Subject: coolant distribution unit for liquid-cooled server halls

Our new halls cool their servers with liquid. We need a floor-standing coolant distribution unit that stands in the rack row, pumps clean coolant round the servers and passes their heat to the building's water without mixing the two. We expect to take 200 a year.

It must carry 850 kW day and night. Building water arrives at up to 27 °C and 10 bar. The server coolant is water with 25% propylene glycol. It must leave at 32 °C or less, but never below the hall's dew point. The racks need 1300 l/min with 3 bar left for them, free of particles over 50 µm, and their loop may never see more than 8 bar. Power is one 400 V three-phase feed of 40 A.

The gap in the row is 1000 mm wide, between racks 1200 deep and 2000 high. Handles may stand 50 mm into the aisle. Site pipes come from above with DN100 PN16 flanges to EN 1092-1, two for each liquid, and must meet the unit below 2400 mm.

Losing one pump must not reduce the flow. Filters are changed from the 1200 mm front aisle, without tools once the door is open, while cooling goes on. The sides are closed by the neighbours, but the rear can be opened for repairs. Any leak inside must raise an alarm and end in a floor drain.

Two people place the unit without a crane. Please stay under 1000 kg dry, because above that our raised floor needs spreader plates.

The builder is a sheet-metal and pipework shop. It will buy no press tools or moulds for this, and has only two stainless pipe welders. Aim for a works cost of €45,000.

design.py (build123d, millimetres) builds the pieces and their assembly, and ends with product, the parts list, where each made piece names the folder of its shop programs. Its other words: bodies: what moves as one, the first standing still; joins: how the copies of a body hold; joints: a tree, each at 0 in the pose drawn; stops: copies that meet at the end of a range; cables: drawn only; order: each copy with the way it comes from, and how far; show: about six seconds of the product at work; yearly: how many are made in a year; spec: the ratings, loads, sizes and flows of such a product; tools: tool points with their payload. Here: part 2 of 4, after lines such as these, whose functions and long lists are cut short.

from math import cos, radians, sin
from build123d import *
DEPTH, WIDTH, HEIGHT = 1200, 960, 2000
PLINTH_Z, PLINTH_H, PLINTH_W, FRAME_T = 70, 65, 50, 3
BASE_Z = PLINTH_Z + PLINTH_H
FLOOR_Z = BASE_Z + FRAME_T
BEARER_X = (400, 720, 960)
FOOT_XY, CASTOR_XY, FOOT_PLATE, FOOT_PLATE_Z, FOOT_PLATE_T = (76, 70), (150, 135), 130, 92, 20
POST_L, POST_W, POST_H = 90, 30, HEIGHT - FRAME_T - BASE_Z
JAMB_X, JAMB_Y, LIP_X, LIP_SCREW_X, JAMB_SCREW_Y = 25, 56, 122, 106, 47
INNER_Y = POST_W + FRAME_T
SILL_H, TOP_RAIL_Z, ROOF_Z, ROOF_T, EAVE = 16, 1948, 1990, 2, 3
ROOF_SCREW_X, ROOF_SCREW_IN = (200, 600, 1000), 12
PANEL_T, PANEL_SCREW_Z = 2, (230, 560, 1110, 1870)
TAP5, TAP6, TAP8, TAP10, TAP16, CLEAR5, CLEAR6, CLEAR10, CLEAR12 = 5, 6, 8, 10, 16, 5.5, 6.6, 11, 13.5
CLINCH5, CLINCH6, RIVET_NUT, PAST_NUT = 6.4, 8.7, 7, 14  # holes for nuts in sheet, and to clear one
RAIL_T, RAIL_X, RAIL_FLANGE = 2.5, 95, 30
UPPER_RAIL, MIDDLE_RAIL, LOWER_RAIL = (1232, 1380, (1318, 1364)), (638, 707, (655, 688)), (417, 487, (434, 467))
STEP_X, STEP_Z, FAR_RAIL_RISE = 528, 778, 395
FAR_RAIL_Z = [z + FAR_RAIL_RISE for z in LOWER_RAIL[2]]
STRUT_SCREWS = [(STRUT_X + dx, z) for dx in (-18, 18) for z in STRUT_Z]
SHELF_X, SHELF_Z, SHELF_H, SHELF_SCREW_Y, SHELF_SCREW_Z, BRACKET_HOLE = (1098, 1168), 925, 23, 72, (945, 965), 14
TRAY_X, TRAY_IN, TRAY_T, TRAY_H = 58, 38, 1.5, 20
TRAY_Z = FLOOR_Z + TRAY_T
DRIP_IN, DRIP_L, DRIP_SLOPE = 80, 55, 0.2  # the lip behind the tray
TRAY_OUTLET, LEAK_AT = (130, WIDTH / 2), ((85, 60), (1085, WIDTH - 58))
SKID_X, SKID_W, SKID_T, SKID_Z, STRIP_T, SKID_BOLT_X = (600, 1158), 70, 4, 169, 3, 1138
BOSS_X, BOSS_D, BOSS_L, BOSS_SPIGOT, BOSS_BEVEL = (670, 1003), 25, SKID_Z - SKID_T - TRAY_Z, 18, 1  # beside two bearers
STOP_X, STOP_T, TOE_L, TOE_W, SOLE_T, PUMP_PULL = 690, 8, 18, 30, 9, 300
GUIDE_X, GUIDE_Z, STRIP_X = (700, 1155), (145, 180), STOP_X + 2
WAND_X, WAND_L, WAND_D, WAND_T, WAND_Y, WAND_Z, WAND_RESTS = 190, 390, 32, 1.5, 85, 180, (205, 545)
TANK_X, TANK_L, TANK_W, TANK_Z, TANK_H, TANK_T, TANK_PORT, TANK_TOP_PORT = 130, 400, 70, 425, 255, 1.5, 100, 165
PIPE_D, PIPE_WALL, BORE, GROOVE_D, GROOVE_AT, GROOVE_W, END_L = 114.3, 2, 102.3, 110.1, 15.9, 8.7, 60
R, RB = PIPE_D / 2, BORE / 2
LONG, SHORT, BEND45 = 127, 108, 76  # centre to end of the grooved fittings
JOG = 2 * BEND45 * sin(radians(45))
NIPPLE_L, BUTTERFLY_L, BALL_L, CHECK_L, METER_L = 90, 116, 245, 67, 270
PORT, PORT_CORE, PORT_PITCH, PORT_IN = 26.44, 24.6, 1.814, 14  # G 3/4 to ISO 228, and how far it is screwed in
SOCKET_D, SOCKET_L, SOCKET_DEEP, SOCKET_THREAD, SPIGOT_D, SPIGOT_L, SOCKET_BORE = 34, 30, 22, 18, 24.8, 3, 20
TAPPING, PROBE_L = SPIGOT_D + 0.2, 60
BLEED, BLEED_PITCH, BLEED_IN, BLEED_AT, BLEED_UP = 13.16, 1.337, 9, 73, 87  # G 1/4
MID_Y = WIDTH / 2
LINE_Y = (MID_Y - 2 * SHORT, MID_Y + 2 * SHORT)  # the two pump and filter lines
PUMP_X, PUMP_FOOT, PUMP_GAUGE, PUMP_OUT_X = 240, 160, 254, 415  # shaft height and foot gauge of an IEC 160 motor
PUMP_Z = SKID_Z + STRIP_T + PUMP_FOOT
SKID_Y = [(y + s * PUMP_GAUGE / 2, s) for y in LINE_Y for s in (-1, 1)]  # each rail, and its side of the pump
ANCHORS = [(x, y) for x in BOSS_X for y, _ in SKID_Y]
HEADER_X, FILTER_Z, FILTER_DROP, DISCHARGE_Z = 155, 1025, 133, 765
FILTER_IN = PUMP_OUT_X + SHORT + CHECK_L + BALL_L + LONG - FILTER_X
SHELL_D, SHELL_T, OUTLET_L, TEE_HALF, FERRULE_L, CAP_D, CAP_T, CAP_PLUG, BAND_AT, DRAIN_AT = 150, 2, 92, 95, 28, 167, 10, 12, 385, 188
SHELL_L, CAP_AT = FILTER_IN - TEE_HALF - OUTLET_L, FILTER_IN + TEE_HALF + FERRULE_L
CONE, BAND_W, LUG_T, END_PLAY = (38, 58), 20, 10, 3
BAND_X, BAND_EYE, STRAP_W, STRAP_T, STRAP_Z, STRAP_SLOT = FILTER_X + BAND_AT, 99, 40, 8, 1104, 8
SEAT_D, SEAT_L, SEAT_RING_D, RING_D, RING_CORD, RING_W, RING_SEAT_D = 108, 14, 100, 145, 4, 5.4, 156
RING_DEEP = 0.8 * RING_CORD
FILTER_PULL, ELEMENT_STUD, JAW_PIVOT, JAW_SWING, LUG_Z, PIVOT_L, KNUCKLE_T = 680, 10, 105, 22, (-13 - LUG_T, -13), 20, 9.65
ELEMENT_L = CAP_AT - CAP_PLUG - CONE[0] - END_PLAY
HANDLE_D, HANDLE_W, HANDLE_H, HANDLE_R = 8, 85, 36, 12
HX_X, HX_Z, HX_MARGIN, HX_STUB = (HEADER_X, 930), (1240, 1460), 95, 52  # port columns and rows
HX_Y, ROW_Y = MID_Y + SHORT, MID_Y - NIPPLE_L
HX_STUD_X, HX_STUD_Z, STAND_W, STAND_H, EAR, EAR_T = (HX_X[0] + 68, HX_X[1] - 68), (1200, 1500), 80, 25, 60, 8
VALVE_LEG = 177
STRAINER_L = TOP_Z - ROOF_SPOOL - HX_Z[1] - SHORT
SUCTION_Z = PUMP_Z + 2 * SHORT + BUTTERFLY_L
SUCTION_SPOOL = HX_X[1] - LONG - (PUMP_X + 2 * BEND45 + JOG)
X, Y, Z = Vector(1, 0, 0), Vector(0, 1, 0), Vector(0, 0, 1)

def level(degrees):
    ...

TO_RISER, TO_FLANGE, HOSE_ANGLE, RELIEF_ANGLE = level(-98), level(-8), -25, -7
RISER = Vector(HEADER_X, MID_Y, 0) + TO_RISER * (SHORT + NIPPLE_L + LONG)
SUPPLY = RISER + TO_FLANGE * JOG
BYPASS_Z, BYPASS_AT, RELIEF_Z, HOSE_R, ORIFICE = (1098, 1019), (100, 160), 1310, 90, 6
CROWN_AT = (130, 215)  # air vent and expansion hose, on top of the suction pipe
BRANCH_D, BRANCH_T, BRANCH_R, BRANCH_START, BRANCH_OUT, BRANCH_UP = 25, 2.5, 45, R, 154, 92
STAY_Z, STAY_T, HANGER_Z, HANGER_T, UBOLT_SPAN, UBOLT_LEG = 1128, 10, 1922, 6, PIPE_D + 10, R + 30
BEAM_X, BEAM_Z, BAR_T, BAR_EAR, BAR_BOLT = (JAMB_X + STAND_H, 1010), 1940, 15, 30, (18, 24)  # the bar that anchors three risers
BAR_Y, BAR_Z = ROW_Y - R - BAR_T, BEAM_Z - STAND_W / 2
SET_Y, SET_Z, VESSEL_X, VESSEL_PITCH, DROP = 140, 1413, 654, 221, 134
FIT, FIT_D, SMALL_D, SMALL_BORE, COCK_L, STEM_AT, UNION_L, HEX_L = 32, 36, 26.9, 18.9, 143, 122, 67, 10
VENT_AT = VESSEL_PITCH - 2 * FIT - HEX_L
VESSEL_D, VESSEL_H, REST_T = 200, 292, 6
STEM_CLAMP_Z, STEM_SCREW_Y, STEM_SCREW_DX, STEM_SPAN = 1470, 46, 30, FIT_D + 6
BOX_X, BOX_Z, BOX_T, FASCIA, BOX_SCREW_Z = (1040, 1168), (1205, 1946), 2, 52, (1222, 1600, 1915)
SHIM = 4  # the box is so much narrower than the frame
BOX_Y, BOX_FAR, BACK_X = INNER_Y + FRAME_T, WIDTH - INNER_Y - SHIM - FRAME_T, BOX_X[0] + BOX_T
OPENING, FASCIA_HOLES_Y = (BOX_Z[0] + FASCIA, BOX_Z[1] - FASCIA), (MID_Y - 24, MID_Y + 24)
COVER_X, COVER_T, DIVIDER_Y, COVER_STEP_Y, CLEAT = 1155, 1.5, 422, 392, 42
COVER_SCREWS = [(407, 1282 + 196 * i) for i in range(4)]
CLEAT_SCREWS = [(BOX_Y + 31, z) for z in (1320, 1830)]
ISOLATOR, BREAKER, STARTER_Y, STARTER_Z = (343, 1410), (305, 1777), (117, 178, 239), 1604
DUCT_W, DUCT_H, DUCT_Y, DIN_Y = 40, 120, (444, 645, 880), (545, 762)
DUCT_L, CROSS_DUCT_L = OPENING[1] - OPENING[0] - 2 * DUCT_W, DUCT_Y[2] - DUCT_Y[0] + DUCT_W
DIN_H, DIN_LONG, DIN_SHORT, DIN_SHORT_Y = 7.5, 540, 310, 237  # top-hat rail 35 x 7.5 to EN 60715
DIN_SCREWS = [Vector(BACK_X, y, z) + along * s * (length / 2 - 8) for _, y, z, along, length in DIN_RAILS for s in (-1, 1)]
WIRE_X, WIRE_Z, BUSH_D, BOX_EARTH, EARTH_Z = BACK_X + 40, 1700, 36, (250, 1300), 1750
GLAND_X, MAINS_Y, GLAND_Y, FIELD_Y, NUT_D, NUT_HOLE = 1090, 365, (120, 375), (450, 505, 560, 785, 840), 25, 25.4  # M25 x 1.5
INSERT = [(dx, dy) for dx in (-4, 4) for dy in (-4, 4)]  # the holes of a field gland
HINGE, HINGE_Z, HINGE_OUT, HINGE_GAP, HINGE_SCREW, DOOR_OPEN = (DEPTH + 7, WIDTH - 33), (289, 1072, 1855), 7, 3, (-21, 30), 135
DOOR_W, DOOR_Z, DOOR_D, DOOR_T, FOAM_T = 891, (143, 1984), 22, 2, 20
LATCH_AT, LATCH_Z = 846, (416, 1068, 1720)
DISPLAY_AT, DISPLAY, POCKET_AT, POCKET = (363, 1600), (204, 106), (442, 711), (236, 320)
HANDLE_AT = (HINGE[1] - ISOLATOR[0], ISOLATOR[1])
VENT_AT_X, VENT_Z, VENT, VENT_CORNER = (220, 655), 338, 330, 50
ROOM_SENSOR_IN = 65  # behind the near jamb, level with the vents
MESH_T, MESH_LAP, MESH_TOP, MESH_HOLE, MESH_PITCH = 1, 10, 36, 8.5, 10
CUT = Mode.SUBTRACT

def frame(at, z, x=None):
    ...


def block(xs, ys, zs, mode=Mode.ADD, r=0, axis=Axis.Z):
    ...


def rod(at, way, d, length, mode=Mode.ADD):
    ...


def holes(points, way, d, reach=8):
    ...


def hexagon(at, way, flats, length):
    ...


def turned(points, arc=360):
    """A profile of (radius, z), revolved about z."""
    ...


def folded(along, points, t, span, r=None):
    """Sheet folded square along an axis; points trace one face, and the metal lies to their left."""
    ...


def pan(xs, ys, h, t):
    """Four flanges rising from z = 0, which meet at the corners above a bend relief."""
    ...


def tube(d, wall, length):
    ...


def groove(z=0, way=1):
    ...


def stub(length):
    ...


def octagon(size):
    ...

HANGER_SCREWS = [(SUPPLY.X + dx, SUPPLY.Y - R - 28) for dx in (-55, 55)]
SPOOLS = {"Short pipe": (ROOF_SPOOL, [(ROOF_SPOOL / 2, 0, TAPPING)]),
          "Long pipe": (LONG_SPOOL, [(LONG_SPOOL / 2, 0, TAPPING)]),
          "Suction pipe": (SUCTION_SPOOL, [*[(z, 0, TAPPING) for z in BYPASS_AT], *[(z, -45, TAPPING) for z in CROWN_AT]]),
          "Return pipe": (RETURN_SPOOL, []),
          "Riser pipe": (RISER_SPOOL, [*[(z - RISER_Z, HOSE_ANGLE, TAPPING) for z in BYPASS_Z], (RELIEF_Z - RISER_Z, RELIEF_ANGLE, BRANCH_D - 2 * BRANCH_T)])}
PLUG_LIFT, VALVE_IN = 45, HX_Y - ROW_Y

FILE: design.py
def make_exchanger():
    """Brazed plate pack in its insulation; the origin is the mouth of the rear lower port."""
    length, height, back = HX_X[1] - HX_X[0], HX_Z[1] - HX_Z[0], WIDTH - INNER_Y - HX_Y
    with BuildPart() as p:
        block((3 - HX_MARGIN, length + HX_MARGIN - 3), (HX_STUB, back), (3 - HX_MARGIN, height + HX_MARGIN - 3), r=50, axis=Axis.Y)
        for y in (HX_STUB, back - 8):
            block((-HX_MARGIN, length + HX_MARGIN), (y, y + 8), (-HX_MARGIN, height + HX_MARGIN), r=53, axis=Axis.Y)
        for z in (0, height):
            for x in (0, length):
                add(frame((x, 0, z), Y) * stub(HX_STUB))
                rod((x, 0, z), Y, BORE, back - 60, CUT)
            block((-60, length + 60), (HX_STUB + 40, back - 40), (z - 70, z + 70), CUT)  # all channels of one loop
        for x in HX_STUD_X:
            for z in HX_STUD_Z:
                rod((x - HX_X[0], back, z - HX_Z[0]), Y, 40, FRAME_T)
                rod((x - HX_X[0], back, z - HX_Z[0]), Y, 12, 28)
    return p.part


def u_bolt(around, d, legs):
    r = (around + d) / 2
    with BuildPart() as p:
        with BuildLine():
            Line((-r, 0, -legs), (-r, 0, 0))
            ThreePointArc((-r, 0, 0), (0, 0, r), (r, 0, 0))
            Line((r, 0, 0), (r, 0, -legs))
        with BuildSketch(Plane((-r, 0, -legs))):
            Circle(d / 2)
        sweep()
    return p.part


def make_pipe_u_bolt():
    return u_bolt(PIPE_D, 10, UBOLT_LEG)


def make_stem_u_bolt():
    return u_bolt(FIT_D, 6, FIT_D / 2 + 12)


def make_pipe_hanger():
    with BuildPart() as p:
        folded("x", [(-R, HANGER_Z - 24), (-R, ROOF_Z), (-R - 40, ROOF_Z)], HANGER_T, (-88, 88))
        holes([(s * UBOLT_SPAN / 2, -R, HANGER_Z) for s in (-1, 1)], Y, CLEAR10)
        holes([(x - SUPPLY.X, y - SUPPLY.Y, ROOF_Z) for x, y in HANGER_SCREWS], Z, TAP6)
    return p.part


# ======== Filter: along z from its outlet
SHELL_R, SHELL_RB, CAP_R = SHELL_D / 2, SHELL_D / 2 - SHELL_T, CAP_D / 2
RIM, RIM_FOOT = 6.4, SHELL_D / 2 + 0.5  # the 20 degree cones of a 6 in hygienic clamp to ASME BPE: rim 167, and 12.8 over both rims
RIM_ROOT = RIM + (CAP_R - RIM_FOOT) * sin(radians(20)) / cos(radians(20))


def make_filter_outlet():
    """A funnel of 28 degrees leads the element into its seat, which is deep enough for the welded shell's tolerance."""
    return turned([(RB, 0), *groove(), (R, CONE[0]), (SHELL_R, CONE[1]), (SHELL_R, OUTLET_L),
                   (SHELL_RB, OUTLET_L), (SEAT_D / 2 + 1, CONE[1]), (SEAT_D / 2, CONE[1] - 2.5), (SEAT_D / 2, CONE[0]), (RB, CONE[0])])


def make_filter_shell():
    with BuildPart() as p:
        add(tube(SHELL_D, SHELL_T, SHELL_L))
        rod((0, 0, DRAIN_AT), X, TAPPING, SHELL_D, CUT)
    return p.part


def make_filter_band():
    with BuildPart() as p:
        with BuildSketch():
            RegularPolygon(SHELL_R + 11, 8, major_radius=False, rotation=22.5)
            with Locations((-BAND_EYE, 0)):
                Rectangle(34, STRAP_W)
                Circle(TAP10 / 2, mode=CUT)
            Circle(SHELL_R + 0.2, mode=CUT)
        extrude(amount=BAND_W)
    return p.part


def make_filter_tee():
    with BuildPart() as p:
        rod((0, 0, -TEE_HALF), Z, SHELL_D, 2 * TEE_HALF)
        add(frame((FILTER_DROP, 0, 0), -X, Y) * stub(FILTER_DROP - 30))
        rod((0, 0, BLEED_AT), -X, 22, BLEED_UP)
        rod((0, 0, BLEED_AT), -X, 8, BLEED_UP, CUT)
        rod((-BLEED_UP, 0, BLEED_AT), X, BLEED, BLEED_IN + 2, CUT)
        rod((0, 0, -TEE_HALF), Z, 2 * SHELL_RB, 2 * TEE_HALF, CUT)
        rod((0, 0, 0), X, BORE, FILTER_DROP, CUT)
    return p.part


def make_bleed_cock():
    with BuildPart() as p:
        rod((0, 0, 0), -Z, BLEED, BLEED_IN)
        hexagon((0, 0, 0), Z, 17, 24)
        rod((0, 0, 15), X, 7, 28)
        rod((0, 0, 24), Z, 8, 6)
        block((-14, 14), (-3, 3), (30, 42), r=3, axis=Axis.Y)
    return p.part


def make_filter_ferrule():
    """The cap's ring seals on the face, so that it weeps as soon as the clamp is slackened."""
    return turned([(SHELL_RB, -FERRULE_L), (RIM_FOOT, -FERRULE_L), (RIM_FOOT, -RIM_ROOT), (CAP_R, -RIM), (CAP_R, 0),
                   (RING_SEAT_D / 2, 0), (RING_SEAT_D / 2, -RING_DEEP), (SHELL_RB, -RING_DEEP)])


PLUG_R, CAP_THREAD = SHELL_RB - 0.2, ELEMENT_STUD + 3


def make_filter_cap():
    end = CAP_THREAD - CAP_PLUG
    return turned([(0, end + 4), (4.25, end + 4), (4.25, end), (TAP10 / 2, end), (TAP10 / 2, -CAP_PLUG), (PLUG_R - 2, -CAP_PLUG), (PLUG_R, 4 - CAP_PLUG), (PLUG_R, 0),
                   (CAP_R, 0), (CAP_R, RIM), (RIM_FOOT, RIM_ROOT), (RIM_FOOT - 2, CAP_T), (0, CAP_T)])


def make_cap_ring():
    return Torus((RING_D + RING_CORD) / 2, RING_CORD / 2)


def make_seat_ring():
    return Torus((SEAT_RING_D + RING_CORD) / 2, RING_CORD / 2)


def make_cap_handle():
    w, h = HANDLE_W / 2, HANDLE_H - HANDLE_D / 2
    with BuildPart() as p:
        with BuildLine():
            FilletPolyline((-w, 0, 0), (-w, 0, h), (w, 0, h), (w, 0, 0), radius=HANDLE_R)
        with BuildSketch(Plane((-w, 0, 0))):
            Circle(HANDLE_D / 2)
        sweep()
    return p.part


def make_filter_element():
    """The cage of a 25 micron mesh basket, which seals in the outlet and is screwed into the cap."""
    r, length = SEAT_D / 2 - 0.1, ELEMENT_L
    with BuildPart() as p:
        a, b, root = (SEAT_L - RING_W) / 2, (SEAT_L + RING_W) / 2, SEAT_D / 2 - RING_DEEP
        add(turned([(48, 0), (r - 2, 0), (r, 3.5), (r, a), (root, a), (root, b), (r, b), (r, length), (0, length), (0, length - 4), (RB, length - 4), (RB, SEAT_L + 4), (48, SEAT_L)]))
        rod((0, 0, length), Z, TAP10, ELEMENT_STUD)
        for i in range(4):
            with Locations((0, 0, 100 + 150 * i)), PolarLocations(RB, 3):
                Box(50, 84, 135, mode=CUT)
    return p.part


def make_clamp_lug():
    with BuildPart() as p:
        block((RIM_FOOT, JAW_PIVOT + 19), (-8, 8), LUG_Z)
        holes([(JAW_PIVOT, 0, sum(LUG_Z) / 2)], Z, TAP6)
    return p.part


def clamp_jaw(knuckle):
    """A half ring on the +y side, with its knuckle between two heights and a peg that stops it on the lug."""
    foot, w = RIM_FOOT + 2, RIM_ROOT + 3
    root = RIM + (RIM_ROOT - RIM) * (CAP_R - foot) / (CAP_R - RIM_FOOT)
    side = [(CAP_R + 8, w - 3), (CAP_R + 4, w), (foot, w), (foot, root), (CAP_R, RIM), (CAP_R + 1.5, RIM)]
    with BuildPart() as p:
        add(turned([*side, *[(r, -z) for r, z in side[::-1]]], 169), rotation=(0, 0, 10))
        block((-CAP_R - 4, -CAP_R - 22), (2, 16), (-7, 7), r=4)
        with BuildSketch(Plane((JAW_PIVOT, 0, knuckle[0]))):
            Polygon((-18, 17), (-6, -4), (8, 4), (-23, 34), align=None)
            Circle(9)
        extrude(amount=knuckle[1] - knuckle[0])
        with Locations(Pos(JAW_PIVOT, 0) * Rot(0, 0, JAW_SWING)):
            block((0, 17), (4, 13), knuckle)
            block((11, 17), (8, 13), (LUG_Z[0], knuckle[1]))
        holes([(JAW_PIVOT, 0, 0)], Z, 8.1, PIVOT_L)
    return p.part


WING_X, WING_PITCH, WING_TURNS = -CAP_R - 14, 1.25, 10
KNUCKLES = [LUG_Z[1] + i * KNUCKLE_T for i in range(3)]  # a wave washer over them keeps the upper jaw where it is lifted


def make_clamp_jaw():
    with BuildPart() as p:
        add(clamp_jaw(KNUCKLES[:2]).mirror(Plane.XZ))
        rod((WING_X, 0, 0), -Y, TAP8, 16, CUT)  # M8, in which the wing screw holds by 11
    return p.part


def make_clamp_screw_jaw():
    with BuildPart() as p:
        add(clamp_jaw(KNUCKLES[1:]))
        rod((WING_X, 0, 0), Y, TAP8 + 0.5, WING_PITCH * WING_TURNS, CUT)
        rod((WING_X, 0, 0), Y, 6.3, 16, CUT)  # this lip keeps the screw captive
    return p.part


def make_wing_screw():
    with BuildPart() as p:
        rod((WING_X, 0, 0), -Y, TAP8, 13)
        rod((WING_X, 0, 0), Y, 6, 16)
        rod((WING_X, 16, 0), Y, 12, 40)
        block((WING_X - 3, WING_X + 3), (52, 70), (-20, 20), r=8, axis=Axis.X)
    return p.part


def make_clamp_pivot():
    with BuildPart() as p:
        add(turned([(0, -10), (TAP6 / 2, -10), (TAP6 / 2, 0), (4, 0), (4, PIVOT_L), (7, PIVOT_L), (7, PIVOT_L + 5.5), (0, PIVOT_L + 5.5)]))
    return p.part


# ======== Small-bore parts: what is screwed in has its shoulder at the origin and its thread below
def port_plug(bore=0):  # G 3/4; every such thread is made tight and locked with anaerobic sealant, which is left out
    rod((0, 0, 0), -Z, PORT, PORT_IN)
    hexagon((0, 0, 0), Z, 30, HEX_L)
    if bore:
        rod((0, 0, HEX_L), -Z, bore, HEX_L + PORT_IN, CUT)


def small_fitting(ways):
    with BuildPart() as p:
        Sphere(FIT_D / 2 - 1.5)
        for way in ways:
            rod((0, 0, 0), way, FIT_D - 4, FIT)
            rod(way * (FIT - 10), way, FIT_D, 10)
        for way in ways:
            rod(way * FIT, -way, PORT, 16, CUT)
            rod((0, 0, 0), way, SMALL_BORE, FIT, CUT)
        Sphere(SMALL_BORE / 2 + 1, mode=CUT)
    return p.part


FITTING_WAYS = {"Cross": (X, -X, Z, -Z), "Small tee": (X, -X, Z), "Small elbow": (X, Z)}


def make_cross():
    return small_fitting(FITTING_WAYS["Cross"])


def make_small_tee():
    return small_fitting(FITTING_WAYS["Small tee"])


def make_small_elbow():
    return small_fitting(FITTING_WAYS["Small elbow"])


THREAD_L, NIPPLE_IN = 20, FIT - PORT_IN

def barrel_nipple(centres):
    length = centres - 2 * NIPPLE_IN
    end = [(SMALL_BORE / 2, 0), (PORT / 2 - 1, 0), (PORT / 2, 1), (PORT / 2, THREAD_L), (SMALL_D / 2, THREAD_L + 2)]
    return turned([*end, *[(r, length - z) for r, z in end[::-1]]])


def make_drop_nipple():
    return barrel_nipple(DROP)


def make_manifold_pipe():
    return barrel_nipple(VENT_AT)


def make_hexagon_nipple():
    with BuildPart() as p:
        port_plug()
        rod((0, 0, HEX_L), Z, PORT, PORT_IN)
        rod((0, 0, -PORT_IN), Z, SMALL_BORE, HEX_L + 2 * PORT_IN, CUT)
    return p.part


def cock_stem(z, d, out, lever):
    """The neck of a small valve along x, and the stem and nut that hold its lever."""
    rod((0, 0, z), X, d, out)
    rod((out, 0, z), X, 8, lever)
    hexagon((out + lever, 0, z), X, 13, 4)


def make_stem_valve():
    with BuildPart() as p:
        rod((0, 0, -PORT_IN), Z, PORT, COCK_L + 2 * PORT_IN)
        rod((0, 0, 0), Z, FIT_D, 58)
        hexagon((0, 0, 72), Z, 29, COCK_L - 72)
        cock_stem(STEM_AT, 14, 42, 3)
        rod((0, 0, -PORT_IN), Z, 15, COCK_L + 2 * PORT_IN, CUT)
    return p.part


def make_stem_lever():
    with BuildPart() as p:
        block((42, 45), (-11, 11), (STEM_AT - 77, STEM_AT + 38), r=8, axis=Axis.X)
        holes([(42, 0, STEM_AT)], X, 8.1)
    return p.part


def make_line_valve():
    with BuildPart() as p:
        port_plug()
        add(turned([(0, 10), (15, 10), (15, 40), (21, 48), (21, 95), (15, 103), (15, COCK_L - 20), (0, COCK_L - 20)]))
        hexagon((0, 0, COCK_L - 20), Z, 32, 20)
        cock_stem(COCK_L / 2, 18, 48, 6)
        rod((0, 0, -PORT_IN), Z, 15, COCK_L + PORT_IN, CUT)
        rod((0, 0, COCK_L), -Z, PORT, 16, CUT)
    return p.part


def make_line_lever():
    with BuildPart() as p:
        block((48, 54), (-13, 13), (COCK_L / 2 - 12, COCK_L / 2 + 190), r=3, axis=Axis.X)
        holes([(48, 0, COCK_L / 2)], X, 8.1)
    return p.part

def make_vessel_union():
    with BuildPart() as p:
        hexagon((0, 0, 0), Z, 50, UNION_L)
        rod((0, 0, 0), Z, SMALL_BORE, UNION_L, CUT)
        holes([(0, 0, 0), (0, 0, UNION_L)], Z, PORT, 16)
    return p.part


def make_vessel():
    r, seam = VESSEL_D / 2, 167
    with BuildPart() as p:
        with BuildSketch(Plane.XZ):
            with BuildLine():
                FilletPolyline((0, 14), (45, 14), (r, 38), (r, seam - 1), radius=[60, 32])
                Polyline((r, seam - 1), (r - 1.5, seam), (r, seam + 1))
                FilletPolyline((r, seam + 1), (r, VESSEL_H - 22), (35, VESSEL_H), (0, VESSEL_H), radius=[34, 90])
                Line((0, VESSEL_H), (0, 14))
            make_face()
        revolve(axis=Axis.Z)
        add(turned([(0, -PORT_IN), (PORT / 2, -PORT_IN), (PORT / 2, 0), (44, 0), (47, 3), (47, 9), (42, 12), (42, 16), (0, 16)]))
        add(turned([(0, VESSEL_H - 2), (17, VESSEL_H - 2), (15, VESSEL_H + 12), (8, VESSEL_H + 25), (0, VESSEL_H + 25)]))  # cap of the gas valve
        rod((0, 0, -PORT_IN), Z, SMALL_BORE, 60, CUT)
        rod((0, 0, 40), Z, 150, 100, CUT)  # the water side of the membrane
    return p.part


def make_stem_bracket():
    y, z = SET_Y - FIT_D / 2, UPPER_RAIL[1]
    with BuildPart() as p:
        folded("x", [(POST_W + 3, z), (y, z), (y, STEM_CLAMP_Z + 16)], FRAME_T, (-52, 52))
        for s in (-1, 1):
            rod((s * 100, y - 5, STEM_CLAMP_Z + 8), Y, 132, 10, CUT)
        holes([(s * STEM_SPAN / 2, y, STEM_CLAMP_Z) for s in (-1, 1)], Y, CLEAR6)
        holes([(s * STEM_SCREW_DX, STEM_SCREW_Y, z) for s in (-1, 1)], Z, CLEAR6)
    return p.part


def make_air_vent():
    with BuildPart() as p:
        port_plug()
        add(turned([(0, 10), (12, 10), (12, 21), (22, 21), (26, 26), (26, 79), (20, 89), (8, 91), (10, 117), (0, 117)]))
    return p.part


def make_relief_valve():
    with BuildPart() as p:
        port_plug()
        add(turned([(0, 10), (15, 10), (15, 32), (19, 32), (19, 60), (16, 60), (16, 172), (13, 174), (13, 238), (8, 245), (0, 245)]))
        rod((0, 0, 46), X, 26, 55)
        block((-34, 0), (-5, 5), (232, 240))
        block((-36, -30), (-5, 5), (130, 238))  # test lever
        rod((-40, -5, 128), Y, 20, 10)
    return p.part


def make_pressure_sensor():
    with BuildPart() as p:
        port_plug()
        add(turned([(0, 10), (10, 10), (10, 44), (7, 46), (7, 58), (0, 58)]))
    return p.part


def make_sensor():
    with BuildPart() as p:
        add(make_pressure_sensor())
        rod((0, 0, 0), -Z, 6, PROBE_L)  # it reaches into the stream
    return p.part


def make_quick_coupler():
    with BuildPart() as p:
        port_plug()
        add(turned([(0, 10), (9, 10), (9, 24), (13, 26), (13, 50), (8, 52), (8, 66), (0, 66)]))
    return p.part


def make_breather():
    with BuildPart() as p:
        port_plug(12)
        add(turned([(6, 10), (16, 10), (16, 30), (0, 30), (0, 26), (6, 26)]))
        holes([(0, 0, 20)], X, 5, 16)
    return p.part


DRAIN_OUT, DRAIN_DOWN = 114, 120


def make_drain_valve():
    with BuildPart() as p:
        port_plug()
        rod((0, 0, 10), Z, 22, 16)
        rod((0, 0, 16), X, 18, DRAIN_OUT)
        rod((DRAIN_OUT, 0, 5), Z, 22, DRAIN_DOWN - 5)
        hexagon((DRAIN_OUT, 0, 36), Z, 27, 56)
        block((DRAIN_OUT + 12, DRAIN_OUT + 30), (-9, 9), (40, 88), r=4, axis=Axis.X)
    return p.part


COCK_OUT = 72


def make_drain_cock():
    with BuildPart() as p:
        port_plug()
        hexagon((0, 0, HEX_L), Z, 27, 36)
        rod((0, 0, HEX_L), Z, 12, COCK_OUT - HEX_L)
        block((12, 28), (-5, 5), (14, 48), r=4, axis=Axis.X)
    return p.part


def hose(start, end, through, bore=12):
    """Braided hose between two (mouth, direction) pairs; the origin is the first mouth."""
    (a, a_way), (b, b_way) = (Vector(), start[1]), (end[0] - start[0], end[1])
    with BuildPart() as p:
        with BuildLine():
            FilletPolyline(a + a_way * 40, *[Vector(q) - start[0] for q in through], b + b_way * 40, radius=HOSE_R)
        with BuildSketch(Plane(a + a_way * 40, z_dir=a_way)):
            Circle(13)
            Circle(8, mode=CUT)
        sweep()
        for at, way, d in ((a, a_way, bore), (b, b_way, 12)):
            with Locations(frame(at, way)):
                port_plug(d)
                add(turned([(6, 10), (15, 10), (15, 48), (6, 48)]))
    return p.part


SUCTION_TAP = (Z - Y).normalized()
LINE_X, LINE_Z = VESSEL_X - DROP, SET_Z - 2 * DROP


def suction_mouth(at, way):
    return Vector(HX_X[1] - LONG - SUCTION_SPOOL + at, MID_Y, SUCTION_Z + JOG) + way * (R + SOCKET_L), way


def bypass(i, *through):
    start, end = (RISER + Z * BYPASS_Z[i] + level(HOSE_ANGLE) * (R + SOCKET_L), level(HOSE_ANGLE)), suction_mouth(BYPASS_AT[i], SUCTION_TAP)
    return start, end, [start[0] + start[1] * 105, *through, end[0] + end[1] * 105]


CROWN = suction_mouth(CROWN_AT[1], Z)
HOSES = {"Upper hose": bypass(0, (375, 95, 905)), "Lower hose": bypass(1, (360, 85, 835), (540, 130, 870)),
         "Expansion hose": ((Vector(LINE_X + FIT + COCK_L, SET_Y, LINE_Z), X), CROWN, [(890, SET_Y, LINE_Z), (CROWN[0].X, MID_Y, LINE_Z)])}


def make_upper_hose():
    return hose(*HOSES["Upper hose"], ORIFICE)


def make_lower_hose():
    return hose(*HOSES["Lower hose"], ORIFICE)


def make_expansion_hose():
    return hose(*HOSES["Expansion hose"])


# ======== Control box
def make_box_body():
    (back, front), (low, high) = BOX_X, BOX_Z
    with BuildPart() as p:
        folded("y", [(front, high - FASCIA), (front, high), (back, high), (back, low), (front, low), (front, low + FASCIA)], BOX_T, (BOX_Y, BOX_FAR))
        holes(DIN_SCREWS, X, CLINCH5)
        holes([(GLAND_X, MAINS_Y, high), *[(GLAND_X, y, low) for y in GLAND_Y + FIELD_Y]], Z, NUT_HOLE)
        holes([(front, y, high - FASCIA / 2) for y in FASCIA_HOLES_Y], X, CLEAR5)
    return p.part


def make_box_end():
    with BuildPart() as p:
        block(BOX_X, (0, FRAME_T), BOX_Z, r=2 * BOX_T, axis=Axis.Y)
        holes([(DEPTH - LIP_SCREW_X, 0, z) for z in (*BOX_SCREW_Z, *UPPER_RAIL[2], PANEL_SCREW_Z[-1])], Y, CLINCH6)
        x, z = STRUT_SCREWS[-1]
        block((BOX_X[0], x + PAST_NUT / 2), (0, FRAME_T), (z - PAST_NUT / 2, z + PAST_NUT / 2), CUT)
    return p.part


def make_box_divider():
    x = BOX_X[1] - COVER_T
    with BuildPart() as p:
        folded("z", [(x, COVER_STEP_Y + 3), (x, DIVIDER_Y), (BACK_X, DIVIDER_Y)], BOX_T, OPENING)
        holes([(x, y, z) for y, z in COVER_SCREWS], X, CLINCH5)
        holes([(WIRE_X, DIVIDER_Y, WIRE_Z)], Y, BUSH_D)
    return p.part


def edge_bush(hole, bore):
    r = hole / 2
    return turned([(bore / 2, -BOX_T - 1.5), (r + 0.2, -BOX_T - 1.5), (r + 0.2, 0), (r + 3, 0), (r + 3, 2), (bore / 2, 2)])


def make_wire_bush():
    return edge_bush(BUSH_D, BUSH_D - 6)


def make_mains_grommet():  # the supply cable is pushed through it from the roof, whose gland grips the cable
    return edge_bush(NUT_HOLE, 16)


def make_shim():
    with BuildPart() as p:
        block((-14, 14), (-12, 12), (0, SHIM), r=2)
        block((-CLEAR6 / 2, 20), (-CLEAR6 / 2, CLEAR6 / 2), (0, SHIM), CUT, r=3)
    return p.part


def make_cover_cleat():
    x = COVER_X - COVER_T
    with BuildPart() as p:
        folded("z", [(x - 20, BOX_Y), (x, BOX_Y), (x, BOX_Y + CLEAT)], BOX_T, OPENING)
        holes([(x, y, z) for y, z in CLEAT_SCREWS], X, CLINCH5)
    return p.part


def make_box_cover():
    front = BOX_X[1]
    with BuildPart() as p:
        folded("z", [(COVER_X, BOX_Y + 2), (COVER_X, COVER_STEP_Y), (front, COVER_STEP_Y), (front, DIVIDER_Y)], COVER_T, (OPENING[0] + 1, OPENING[1] - 1))
        holes([(front, y, z) for y, z in COVER_SCREWS] + [(COVER_X, y, z) for y, z in CLEAT_SCREWS], X, CLEAR5)
        holes([(COVER_X, *ISOLATOR)], X, 20)
        with Locations(*[(COVER_X, y, STARTER_Z) for y in STARTER_Y]):
            Box(10, 47, 50, mode=CUT)
        with Locations((COVER_X, *BREAKER)):
            Box(10, 38, 47, mode=CUT)
    return p.part


def make_legend_holder():
    with BuildPart() as p:
        block((-19, 19), (-45, 45), (0, 3), r=3)
        block((-13, 13), (-38, 38), (2, 3), CUT)
    return p.part


def din_rail(length):
    with BuildPart() as p:
        block((-length / 2, length / 2), (-13.5, 13.5), (0, DIN_H))
        block((-length / 2, length / 2), (-17.5, 17.5), (DIN_H - 1, DIN_H))
        block((-length / 2, length / 2), (-12.5, 12.5), (1, DIN_H), CUT)
        holes([(s * (length / 2 - 8), 0, 0) for s in (-1, 1)], Z, CLEAR5)
    return p.part


def make_long_din_rail():
    return din_rail(DIN_LONG)


def make_short_din_rail():
    return din_rail(DIN_SHORT)


def duct(length):
    with BuildPart() as p:
        block((-length / 2, length / 2), (-DUCT_W / 2, DUCT_W / 2), (0, DUCT_H))
        block((-length / 2, length / 2), (2 - DUCT_W / 2, DUCT_W / 2 - 2), (2, DUCT_H - 2), CUT)
        with Locations((0, 0, 70)), GridLocations(20, 0, int(length // 20) - 1, 1):
            Box(8, DUCT_W, 70, mode=CUT)
    return p.part


def make_upright_duct():
    return duct(DUCT_L)


def make_cross_duct():
    return duct(CROSS_DUCT_L)


def rail_device(length, width, shoulder, nose, ways=1):
    """A device on a top-hat rail that runs along x; z = 0 is the rail's face."""
    block((-length / 2, length / 2), (-width / 2, width / 2), (-4, shoulder))
    block((-length / 2, length / 2), (-22.5, 22.5), (shoulder, nose))
    block((-length / 2, length / 2), (-17.5, 17.5), (-4, 0), CUT)
    if ways > 1:
        with Locations((0, 0, nose)), GridLocations(length / ways, 0, ways - 1, 1):
            Box(1, width, 2 * (nose - shoulder) + 6, mode=CUT)


def plain_device(*sizes):
    with BuildPart() as p:
        rail_device(*sizes)
    return p.part


THROUGH_COVER = COVER_X + 2 - BACK_X - DIN_H


def make_motor_breaker():
    with BuildPart() as p:
        rail_device(45, 97, 80, THROUGH_COVER)
        add(turned([(0, THROUGH_COVER), (11, THROUGH_COVER), (9, THROUGH_COVER + 4), (0, THROUGH_COVER + 4)]))
        block((-3, 3), (-13, 13), (THROUGH_COVER, THROUGH_COVER + 12))
    return p.part


def make_control_breaker():
    with BuildPart() as p:
        rail_device(36, 85, 85, THROUGH_COVER, 2)
        block((-16, 16), (-7, 1), (THROUGH_COVER - 2, THROUGH_COVER + 12), r=2, axis=Axis.X)
    return p.part


def make_isolator():
    with BuildPart() as p:
        rail_device(70, 90, 65, 85)
        rod((0, 0, 60), Z, 14.1, 25, CUT)
        rod((0, 0, 60), Z, 18.1, 4, CUT)
    return p.part


def make_isolator_hub():
    with BuildPart() as p:
        rod((0, 0, 60), Z, 14, 25)
        rod((0, 0, 60), Z, 18, 4)
        block((-3, 3), (-3, 3), (65, 85), CUT)
    return p.part


def make_isolator_shaft():
    with BuildPart() as p:
        block((-3, 3), (-3, 3), (65, DEPTH + 8 - BACK_X - DIN_H))
    return p.part


def make_terminal_strip():
    return plain_device(190, 90, 60, 75, 30)


def make_earth_terminals():
    return plain_device(30, 90, 70, 85, 3)


def make_relay_bank():
    return plain_device(96, 90, 65, 85, 6)


def make_harmonic_filter():
    return plain_device(200, 120, 95, 100)


def make_input_module():
    return plain_device(75, 120, 95, 100)


def make_controller():
    return plain_device(320, 120, 80, 92, 2)


def make_power_supply():
    return plain_device(70, 120, 85, 90)


def make_network_switch():
    return plain_device(70, 120, 85, 90)


def make_service_socket():
    return plain_device(40, 110, 85, 92)


def make_fuse_holder():
    return plain_device(36, 110, 80, 92, 2)


def make_end_bracket():  # it keeps the devices from sliding down an upright rail
    return plain_device(10, 50, 25, 35)


def gland(points, d):
    with BuildPart() as p:
        rod((0, 0, 0), -Z, NUT_D, 10)
        hexagon((0, 0, 0), Z, 30, 14)
        rod((0, 0, 14), Z, 27, 10)
        holes(points, Z, d, 24)
    return p.part


def make_gland():
    return gland([(0, 0)], 16)


def make_field_gland():
    return gland(INSERT, 5)


def make_panel_nut():
    with BuildPart() as p:
        hexagon((0, 0, 0), Z, 32, 5)
        rod((0, 0, 0), Z, NUT_D, 5, CUT)
    return p.part


# ======== Door: x along it from the hinge pin, y up, z inward from its outer face
def make_door():
    with BuildPart() as p:
        pan((HINGE_GAP, HINGE_GAP + DOOR_W), DOOR_Z, DOOR_D, DOOR_T)
        with BuildSketch():
            with Locations(*[(x, VENT_Z) for x in VENT_AT_X]):
                Polygon(*octagon(VENT), align=None)
            with Locations(DISPLAY_AT):
                Rectangle(DISPLAY[0] + 1, DISPLAY[1] + 1)
            with Locations(HANDLE_AT, *[(LATCH_AT, z) for z in LATCH_Z]):
                Circle(NUT_HOLE / 2)
        extrude(amount=DOOR_T, mode=CUT)
    return p.part


def make_door_foam():
    edge = 2 * DOOR_T
    with BuildPart() as p:
        with BuildSketch():
            with Locations((HINGE_GAP + DOOR_W / 2, sum(DOOR_Z) / 2)):
                Rectangle(DOOR_W - 2 * edge, DOOR_Z[1] - DOOR_Z[0] - 2 * edge)
            with Locations(*[(x, VENT_Z) for x in VENT_AT_X]):
                Polygon(*octagon(VENT + 4), align=None, mode=CUT)
            with Locations(DISPLAY_AT):
                Rectangle(DISPLAY[0] + 12, DISPLAY[1] + 10, mode=CUT)
            with Locations(POCKET_AT):
                Rectangle(POCKET[0] + 4, POCKET[1] + 4, mode=CUT)
            with Locations(HANDLE_AT):
                Circle(38, mode=CUT)
            with Locations(*[(LATCH_AT, z) for z in LATCH_Z], *[(HINGE_GAP, z) for z in HINGE_Z]):
                Rectangle(34, 52, mode=CUT)
        extrude(amount=FOAM_T)
    return p.part


def mesh_rows():
    """The middles of the mesh's holes, row by row."""
    step, reach = MESH_PITCH * sin(radians(60)), VENT / 2 - MESH_HOLE / 2
    rows = [[((i + j % 2 / 2) * MESH_PITCH, j * step) for i in range(-20, 20)] for j in range(-18, 19)]
    return [[(x, y) for x, y in row if abs(x) < reach and abs(x) + abs(y) < VENT - VENT_CORNER - MESH_HOLE / 2] for row in rows]


def make_vent_mesh():
    a, r = VENT / 2 + MESH_LAP, MESH_HOLE / 2 / cos(radians(30))
    cells = [Wire.make_polygon([Vector(at) + level(30 + 60 * k) * r for k in range(6)]) for row in mesh_rows() for at in row]
    return Solid.extrude(Face(Wire.make_polygon([(-a, -a), (a, -a), (a, VENT / 2 + MESH_TOP), (-a, VENT / 2 + MESH_TOP)]), cells), Z * MESH_T)


def make_earth_stud():
    with BuildPart() as p:
        rod((0, 0, 0), Z, TAP6, 14)
        block((-6, 6), (-20, 20), (0, 3))
        rod((0, 0, 3), Z, 11, 1)  # toothed washer
        hexagon((0, 0, 4), Z, 10, 5)
    return p.part


def make_hinge():
    with BuildPart() as p:
        block((-29, 0), (0.5, HINGE_GAP), (-40, 40))
        rod((0, 0, -40), Z, 12, 80)
        rod((0, 0, -20), Z, 13, 40.3, CUT)
        rod((0, 0, -40), Z, 6, 80)
        holes([(HINGE_SCREW[0], 0, s * HINGE_SCREW[1]) for s in (-1, 1)], Y, CLEAR5)
    return p.part


def make_hinge_leaf():
    with BuildPart() as p:
        rod((0, 0, -20), Z, 12, 40)
        with Locations(Rot(0, 0, DOOR_OPEN)):
            block((-27, 0), (-HINGE_GAP, -0.5), (-20, 20))
        with BuildSketch():
            Polygon((-2, 3), (3, 4), (-4, 16), (-HINGE_OUT, 16), (-HINGE_OUT, 10), align=None)
        extrude(amount=20, both=True)
        rod((0, 0, -20), Z, 6.1, 40, CUT)
    return p.part


CAM_Z, SEAL_W, SEAL_T, SEAL_Z = JAMB_X + FRAME_T + 0.8, 10, 5, (160, 1940)


def make_door_seal():  # it keeps the shut door against its cams
    with BuildPart() as p:
        block((0, SEAL_T), (0, SEAL_W), (0, SEAL_Z[1] - SEAL_Z[0]))
    return p.part


def make_latch():
    with BuildPart() as p:
        block((-15, 15), (-24, 24), (DOOR_T, 20), r=3)
        rod((0, 0, -8), Z, NUT_D, 8 + DOOR_T)
        block((8, 13), (-6, -3), (20, 25))
        block((-6, -3), (8, 13), (20, 25))
        rod((0, 0, -8), Z, 12.1, 28, CUT)
    return p.part


def make_latch_cam():
    with BuildPart() as p:
        add(turned([(0, -11), (10, -11), (10, -8), (6, -8), (6, CAM_Z + 6), (0, CAM_Z + 6)]))
        block((-4, 4), (-4, 4), (-19, -11))  # square for the key
        block((0, 13), (-3, 3), (20, 25))
        with BuildPart() as cam:
            with BuildSketch(Plane.YZ.offset(-11)):  # ramps on both edges draw the door against its seal
                Polygon((-4, CAM_Z), (4, CAM_Z), (12, CAM_Z + 3), (12, CAM_Z + 4), (-12, CAM_Z + 4), (-12, CAM_Z + 3), align=None)
            extrude(amount=51)
            block((-11, 40), (-12, 12), (CAM_Z, CAM_Z + 4), Mode.INTERSECT, r=6)
    return p.part


def make_display():
    w, h = DISPLAY[0] / 2, DISPLAY[1] / 2
    with BuildPart() as p:
        block((-w - 10, w + 10), (-h - 12, h + 12), (-6, 0), r=6)
        block((-77, 77), (-43, 43), (-6, -5.5), CUT)
        block((-w, w), (-h, h), (0, 22))
        block((-8, 78), (8, 40), (14, 22), CUT)
        block((10, 70), (-36, -10), (14, 22), CUT)
        for x in (0, 24, 48):
            block((x, x + 18), (22, 38), (14, 22))
    return p.part


def make_isolator_handle():  # its interlock, which holds the door while the switch is on, and its service release are left out
    with BuildPart() as p:
        block((-33, 33), (-33, 33), (-14, 0), r=8)
        rod((0, 0, 0), Z, NUT_D, 12)
        holes([(0, 0, 0)], Z, 18.1, 14)
    return p.part

def make_isolator_knob():
    with BuildPart() as p:
        block((-11, 11), (-30, 45), (-40, -14), r=6)
        add(turned([(0, -14), (9, -14), (9, 12), (11, 12), (11, 14), (9, 14), (3, 6), (0, 6)]))  # a funnel finds the shaft as the door shuts
        block((-3.15, 3.15), (-3.15, 3.15), (-12, 14), CUT)
    return p.part


def make_pocket():
    w, h = POCKET[0] / 2, POCKET[1] / 2
    with BuildPart() as p:
        block((-w, w), (-h, h), (0, 2))
        block((-w, w), (-h, 55), (0, 22))
        block((2 - w, w - 2), (2 - h, 55), (2, 20), CUT)
        for xs, ys in (((-86, 86), (-49, 55)), ((-86, -7), (-126, -71)), ((7, 86), (-126, -71))):
            block(xs, ys, (20, 22), CUT)
    return p.part


# ======== Where each copy stands, what it is joined to, and the order of assembly
places, joins, order, bodies, joints, stops = {}, [], [], {"frame": []}, [], []


def place(piece, at, **joined):
    """Stands a copy at a place, with its joins as kind=[other copies], and gives its name."""
    places.setdefault(piece, []).append(at)
    name = f"{piece}-{len(places[piece])}"
    joins.extend([name, other, kind] for kind, others in joined.items() for other in others)
    return name


def step(steps, names, way=None, travel=60):
    """way is the direction that the copies come from, or a list of moves from their place outward."""
    move = {} if way is None else {"path": way} if isinstance(way, list) else {"from": Vector(way).normalized(), "travel": travel}
    steps.append({"put": names, **move})


def put(steps, piece, at, way=None, travel=60, **joined):
    name = place(piece, at, **joined)
    step(steps, [name], way, travel)
    return name


def group(steps, name, inner, way=None, travel=60):
    steps.append({"group": name, "steps": inner})
    step(steps, ["@" + name], way, travel)


def fasten(steps, piece, points, way, travel=30):
    names = [place(piece, frame(at, way)) for at in points]
    step(steps, names, way, travel)
    return names


def fitted(steps, piece, at, parts, way=None, travel=60, **joined):
    """A piece that has its nuts and studs before it goes in; parts are (piece, points on a face, the way out of that face)."""
    inner = []
    name = put(inner, piece, at, **joined)
    for part, points, out in parts:
        join = "weld" if part in ("Weld nut", "Earth stud") else "press"
        step(inner, [place(part, frame(point, out), **{join: [name]}) for point in points], out, 15)
    group(steps, name, inner, way, travel)
    return name


def axis_of(at):
    return Plane(at).z_dir

def screw_in(steps, piece, at):
    return put(steps, piece, at, axis_of(at), {"Sensor": PROBE_L + 5, "Level switch": TANK_H + 5}.get(piece, 30))


# ---- Welded frame (MIG), then feet and castors
TURN = Pos(DEPTH, WIDTH) * Rot(0, 0, 180)
mid_z = PLINTH_Z + PLINTH_H / 2
side_at, end_at = frame((0, PLINTH_W / 2, mid_z), X, Y), frame((PLINTH_W / 2, WIDTH, mid_z), -Y, X)
sides = [put(order, "Plinth side", side_at)]
ends = [put(order, "Plinth end", turn * end_at, Y, weld=sides) for turn in (Pos(), TURN)]
sides.append(put(order, "Plinth side", TURN * side_at, Y, weld=ends))
bearers = [put(order, "Plinth bearer", frame((x, PLINTH_W, mid_z), Y, X), Z, 100, weld=sides) for x in BEARER_X]
corners = [(0, 0, 1, 1), (DEPTH, WIDTH, -1, -1), (DEPTH, 0, -1, 1), (0, WIDTH, 1, -1)]
for x, y, sx, sy in corners:
    at = frame((x + sx * PLINTH_W, y + sy * PLINTH_W, FOOT_PLATE_Z + FOOT_PLATE_T * (sx != sy)), Z * sx * sy, X * sx)
    put(order, "Foot plate", at, Z, weld=[sides[y > 0], ends[x > 0]])
put(order, "Floor", Pos(0, 0, BASE_Z), Z, weld=sides + ends + bearers)
posts, liners = [], []
# For each corner: the heights of the nuts inside its lip, outside its lip, and on its jamb.
LINER_NUTS = [(UPPER_RAIL[2] + MIDDLE_RAIL[2] + LOWER_RAIL[2] + PANEL_SCREW_Z, (), PANEL_SCREW_Z), (PANEL_SCREW_Z[:-1], (*FAR_RAIL_Z, *SHELF_SCREW_Z), ()),
              (MIDDLE_RAIL[2] + LOWER_RAIL[2] + PANEL_SCREW_Z[:-1], SHELF_SCREW_Z, ()), (PANEL_SCREW_Z, FAR_RAIL_Z, PANEL_SCREW_Z)]
for i, (x, y, sx, sy) in enumerate(corners):
    middle = Pos(x + sx * POST_L / 2, y + sy * POST_W / 2)
    posts.append(put(order, "Hinge post" if i == 1 else "Post", middle * Pos(0, 0, BASE_Z), Z, weld=[sides[y > 0]]))
    faces = ((LIP_SCREW_X, INNER_Y, Y * sy), (LIP_SCREW_X, POST_W, -Y * sy), (JAMB_X + FRAME_T, JAMB_SCREW_Y, X * sx))
    nuts = [("Clinch nut", [(x + sx * dx, y + sy * dy, z) for z in heights], out) for (dx, dy, out), heights in zip(faces, LINER_NUTS[i]) if heights]
    liners.append(fitted(order, "Left liner" if sx == sy else "Right liner", Pos(x, y) * Rot(0, 0, 90 - 90 * sy), nuts, Z, weld=posts[-1:]))
    put(order, "Post cap", middle * Pos(0, 0, HEIGHT - FRAME_T), Z, weld=posts[-1:])
roof_rails = [fitted(order, "Roof side rail", turn, [("Clinch nut", [(x, y, ROOF_Z - FRAME_T) for x in ROOF_SCREW_X], -Z)], Z, weld=[liners[i] for i in on])
              for turn, y, on in ((Pos(), ROOF_SCREW_IN, (0, 2)), (TURN, WIDTH - ROOF_SCREW_IN, (1, 3)))]
roof_rails += [put(order, "Roof end rail", turn, Z, weld=[liners[i] for i in on]) for turn, on in ((Pos(), (0, 3)), (TURN, (1, 2)))]
for x, s in zip(HX_STUD_X, (1, -1)):
    stand = put(order, "Exchanger stand", Pos(x + s * (EAR + STAND_W) / 2, WIDTH - POST_W + STAND_H / 2, BASE_Z), Y, weld=[sides[1], roof_rails[1]])
    step(order, [place("Stand ear", frame((x, WIDTH - POST_W, z), Y, X), weld=[stand]) for z in HX_STUD_Z], -X * s)
put(order, "Earth stud", frame((HX_STUD_X[1] - EAR / 2, WIDTH - POST_W + STAND_H / 2, EARTH_Z), X, Y), X, weld=[stand])
put(order, "Filter arm", Pos(BAND_X, LINE_Y[1]), -Y, weld=[stand])
for piece, x, y, s, on in (("Rear beam", BEAM_X[0], JAMB_Y, 1, [roof_rails[2], liners[0], liners[3]]), ("Front beam", BEAM_X[1], POST_W, -1, roof_rails[:2])):
    beam = put(order, piece, frame((x - s * STAND_H / 2, y, BEAM_Z), Y, Z), Z, 100, weld=on)
    put(order, "Beam ear", frame((x, BAR_Y - EAR_T / 2, BEAM_Z), Y, X * s), X * s, weld=[beam])
put(order, "Riser stay", frame(RISER + (-R - STAY_T, 0, STAY_Z), X, Y), Y, weld=liners[:1])
for x, y, sx, sy in corners:
    castor_at, foot_at = [Pos(x + sx * dx, y + sy * dy) for dx, dy in (CASTOR_XY, FOOT_XY)]
    put(order, "Castor", castor_at * Pos(0, 0, FOOT_PLATE_Z), -Z, 70)
    steps = []
    foot = put(steps, "Foot", foot_at)
    put(steps, "Foot nut", foot_at * frame((0, 0, FOOT_PLATE_Z), -Z), Z)
    group(order, foot, steps, -Z, 70)

# ---- Tray (TIG), exchanger and pumps
steps = []
tray = put(steps, "Tray", Pos(0, 0, FLOOR_Z))
outlet_at = frame((*TRAY_OUTLET, FLOOR_Z), -Z, X)
put(steps, "Socket", outlet_at, -Z, weld=[tray])  # its spigot stands 1.5 proud, so that a leak is sensed before it runs off
put(steps, "Drip lip", frame((TRAY_X + TRAY_T, DRIP_IN, FLOOR_Z + TRAY_H), (Z + X * DRIP_SLOPE).normalized(), Y), Z, weld=[tray])
skids = []
for y, s in SKID_Y:
    inner = []
    skid = put(inner, "Pump rail", Pos(SKID_X[0], y, SKID_Z), weld=[tray])
    put(inner, "Weld nut", frame((SKID_BOLT_X, y, SKID_Z - SKID_T), -Z), -Z, weld=[skid])
    step(inner, [place("Rail boss", Pos(x, y, TRAY_Z), weld=[skid, tray]) for x in BOSS_X], -Z)  # seal-welded to the tray from below, and dressed flush
    put(inner, "Pump guide", Pos(0, y - s * (SKID_W + SKID_T) / 2), -Y * s, weld=[skid])
    put(inner, "Pump stop", Pos(STOP_X, y, SKID_Z), Z, weld=[skid])
    group(steps, skid, inner, Z)
    skids.append(skid)
wand_rests = [put(steps, "Wand rest", frame((x, WAND_Y, WAND_Z), X, Y), Z, weld=[tray]) for x in WAND_RESTS]
group(order, "tray", steps, [Y * 50 + Z * 30, X * DEPTH])
order[-1]["turn"] = {"at": [0, TRAY_IN, FLOOR_Z + TRAY_H], "axis": X, "angle": 30}  # it passes the door's opening tilted
fasten(order, "Frame bolt", [(x, y, BASE_Z) for x, y in ANCHORS], -Z)
screw_in(order, "Hose tail", outlet_at * Pos(0, 0, SOCKET_L))
step(order, [place("Slide strip", Pos(STRIP_X, y, SKID_Z), glue=[skid]) for (y, _), skid in zip(SKID_Y, skids)], Z)
step(order, [place("Leak switch", Pos(x, y, TRAY_Z), glue=[tray]) for x, y in LEAK_AT], Z)
put(order, "Room sensor", Pos(DEPTH - ROOM_SENSOR_IN, INNER_Y, VENT_Z), Y, glue=[liners[2]])
put(order, "Lower rail", Pos(DEPTH, WIDTH - INNER_Y - RAIL_T, FAR_RAIL_RISE) * Rot(0, 0, 180), -Y)
lips = (LIP_SCREW_X, DEPTH - LIP_SCREW_X)
fasten(order, "Screw", [(x, WIDTH - INNER_Y - RAIL_T, z) for x in lips for z in FAR_RAIL_Z], -Y)
exchanger = put(order, "Exchanger", Pos(HX_X[0], HX_Y, HX_Z[0]), [-Y * 60, X * DEPTH])
fasten(order, "Exchanger nut", [(x, WIDTH - POST_W + EAR_T, z) for x in HX_STUD_X for z in HX_STUD_Z], Y)
pumps = [put(order, "Pump", Pos(PUMP_X, y, PUMP_Z), X, 1000) for y in LINE_Y]
fasten(order, "Pump bolt", [(SKID_BOLT_X, y, PUMP_Z - PUMP_FOOT + SOLE_T) for y, _ in SKID_Y], Z, 26)

# ---- Pipe runs: each is coupled up on the bench, lifted in, and coupled to what stands there
STRAIGHT = {"Nipple": NIPPLE_L, "Check valve": CHECK_L, "Flow meter": METER_L, "Strainer": STRAINER_L, "Butterfly valve": BUTTERFLY_L, "Filter valve": BUTTERFLY_L,
            "Ball valve": BALL_L, **{name: spool[0] for name, spool in SPOOLS.items()}}
TURNS = {"Elbow": (LONG, LONG, 90), "Port elbow": (LONG, LONG, 90), "Short elbow": (SHORT, SHORT, 90), "Drain elbow": (SHORT, SHORT, 90), "Tee": (SHORT, SHORT, 90),
         "Half elbow": (BEND45, BEND45, 45), "Control valve": (VALVE_IN, VALVE_LEG, 90), "Filter": (FILTER_IN, FILTER_DROP, 90)}
CLOSERS = {"Butterfly valve": "Butterfly disc", "Filter valve": "Filter disc", "Ball valve": "Valve ball"}
mouths = {}


def weld_socket(steps, at, wall):
    put(steps, "Socket", at, axis_of(at), weld=[wall])
    return at * Pos(0, 0, SOCKET_L)


def spool(steps, piece, at):
    """TIG-welded, with a back purge."""
    length, taps = SPOOLS[piece]
    pipe = put(steps, piece, at * Pos(0, 0, END_L))
    both = [put(steps, "Grooved end", end, -axis_of(end), weld=[pipe]) for end in (at, at * Pos(0, 0, length) * Rot(180, 0, 0))]
    for z, angle, d in taps:
        out = at * Pos(0, 0, z) * Rot(0, 0, angle)
        if d != TAPPING:
            branch = put(steps, "Relief branch", out, Plane(out).x_dir, weld=[pipe])
            mouths["Relief branch"] = [weld_socket(steps, out * Pos(BRANCH_OUT, 0, BRANCH_UP + SPIGOT_L), branch) * Rot(0, 0, -125)]
        else:
            mouths.setdefault(piece, []).append(weld_socket(steps, out * frame((R, 0, 0), X), pipe))
    return both


def filter_housing(steps, at):
    """TIG-welded and passivated; its element and cap go in later, once all the pipework stands."""
    ahead = axis_of(at)
    shell = put(steps, "Filter shell", at * Pos(0, 0, OUTLET_L))
    put(steps, "Filter band", at * Pos(0, 0, BAND_AT), ahead, 150, weld=[shell])
    outlet = put(steps, "Filter outlet", at, -ahead, weld=[shell])
    tee = put(steps, "Filter tee", at * Pos(0, 0, FILTER_IN), ahead, weld=[shell])
    ferrule = put(steps, "Filter ferrule", at * Pos(0, 0, CAP_AT), ahead, weld=[tee])
    put(steps, "Clamp lug", at * Pos(0, 0, CAP_AT) * Rot(0, 0, 90), Y, weld=[ferrule])
    screw_in(steps, "Drain valve", weld_socket(steps, at * Pos(0, 0, OUTLET_L + DRAIN_AT) * frame((SHELL_R, 0, 0), X, Y if at.position.Y > MID_Y else -Y), shell))
    screw_in(steps, "Bleed cock", at * frame((-BLEED_UP, 0, FILTER_IN + BLEED_AT), -X, -Z))
    return outlet, tee


def moving(name, body, part, stop_drawn=True, **joint):
    """The moving part of a bought unit, which its seats, detent, thread or gearing hold where it is set."""
    bodies[name] = [part]
    joints.append({"name": name, "on": "frame", "moves": name, "holds_by": [body, part], **joint})
    stops.extend({"joint": name, "at": end, "between": [body, part]} for end in joint["range"] if stop_drawn)


def cock(steps, kind, at, stem, hand):
    """A small ball valve, open, with the quarter turn of its lever."""
    valve, lever = place(kind + " valve", at), place(kind + " lever", at)
    step(steps, [valve, lever], axis_of(at))
    moving(valve.lower().replace("-", " "), valve, lever, stop_drawn=False, type="hinge", at=at.position + axis_of(at) * stem, axis=Plane(at).x_dir * hand, range=[0, 90])
    return valve
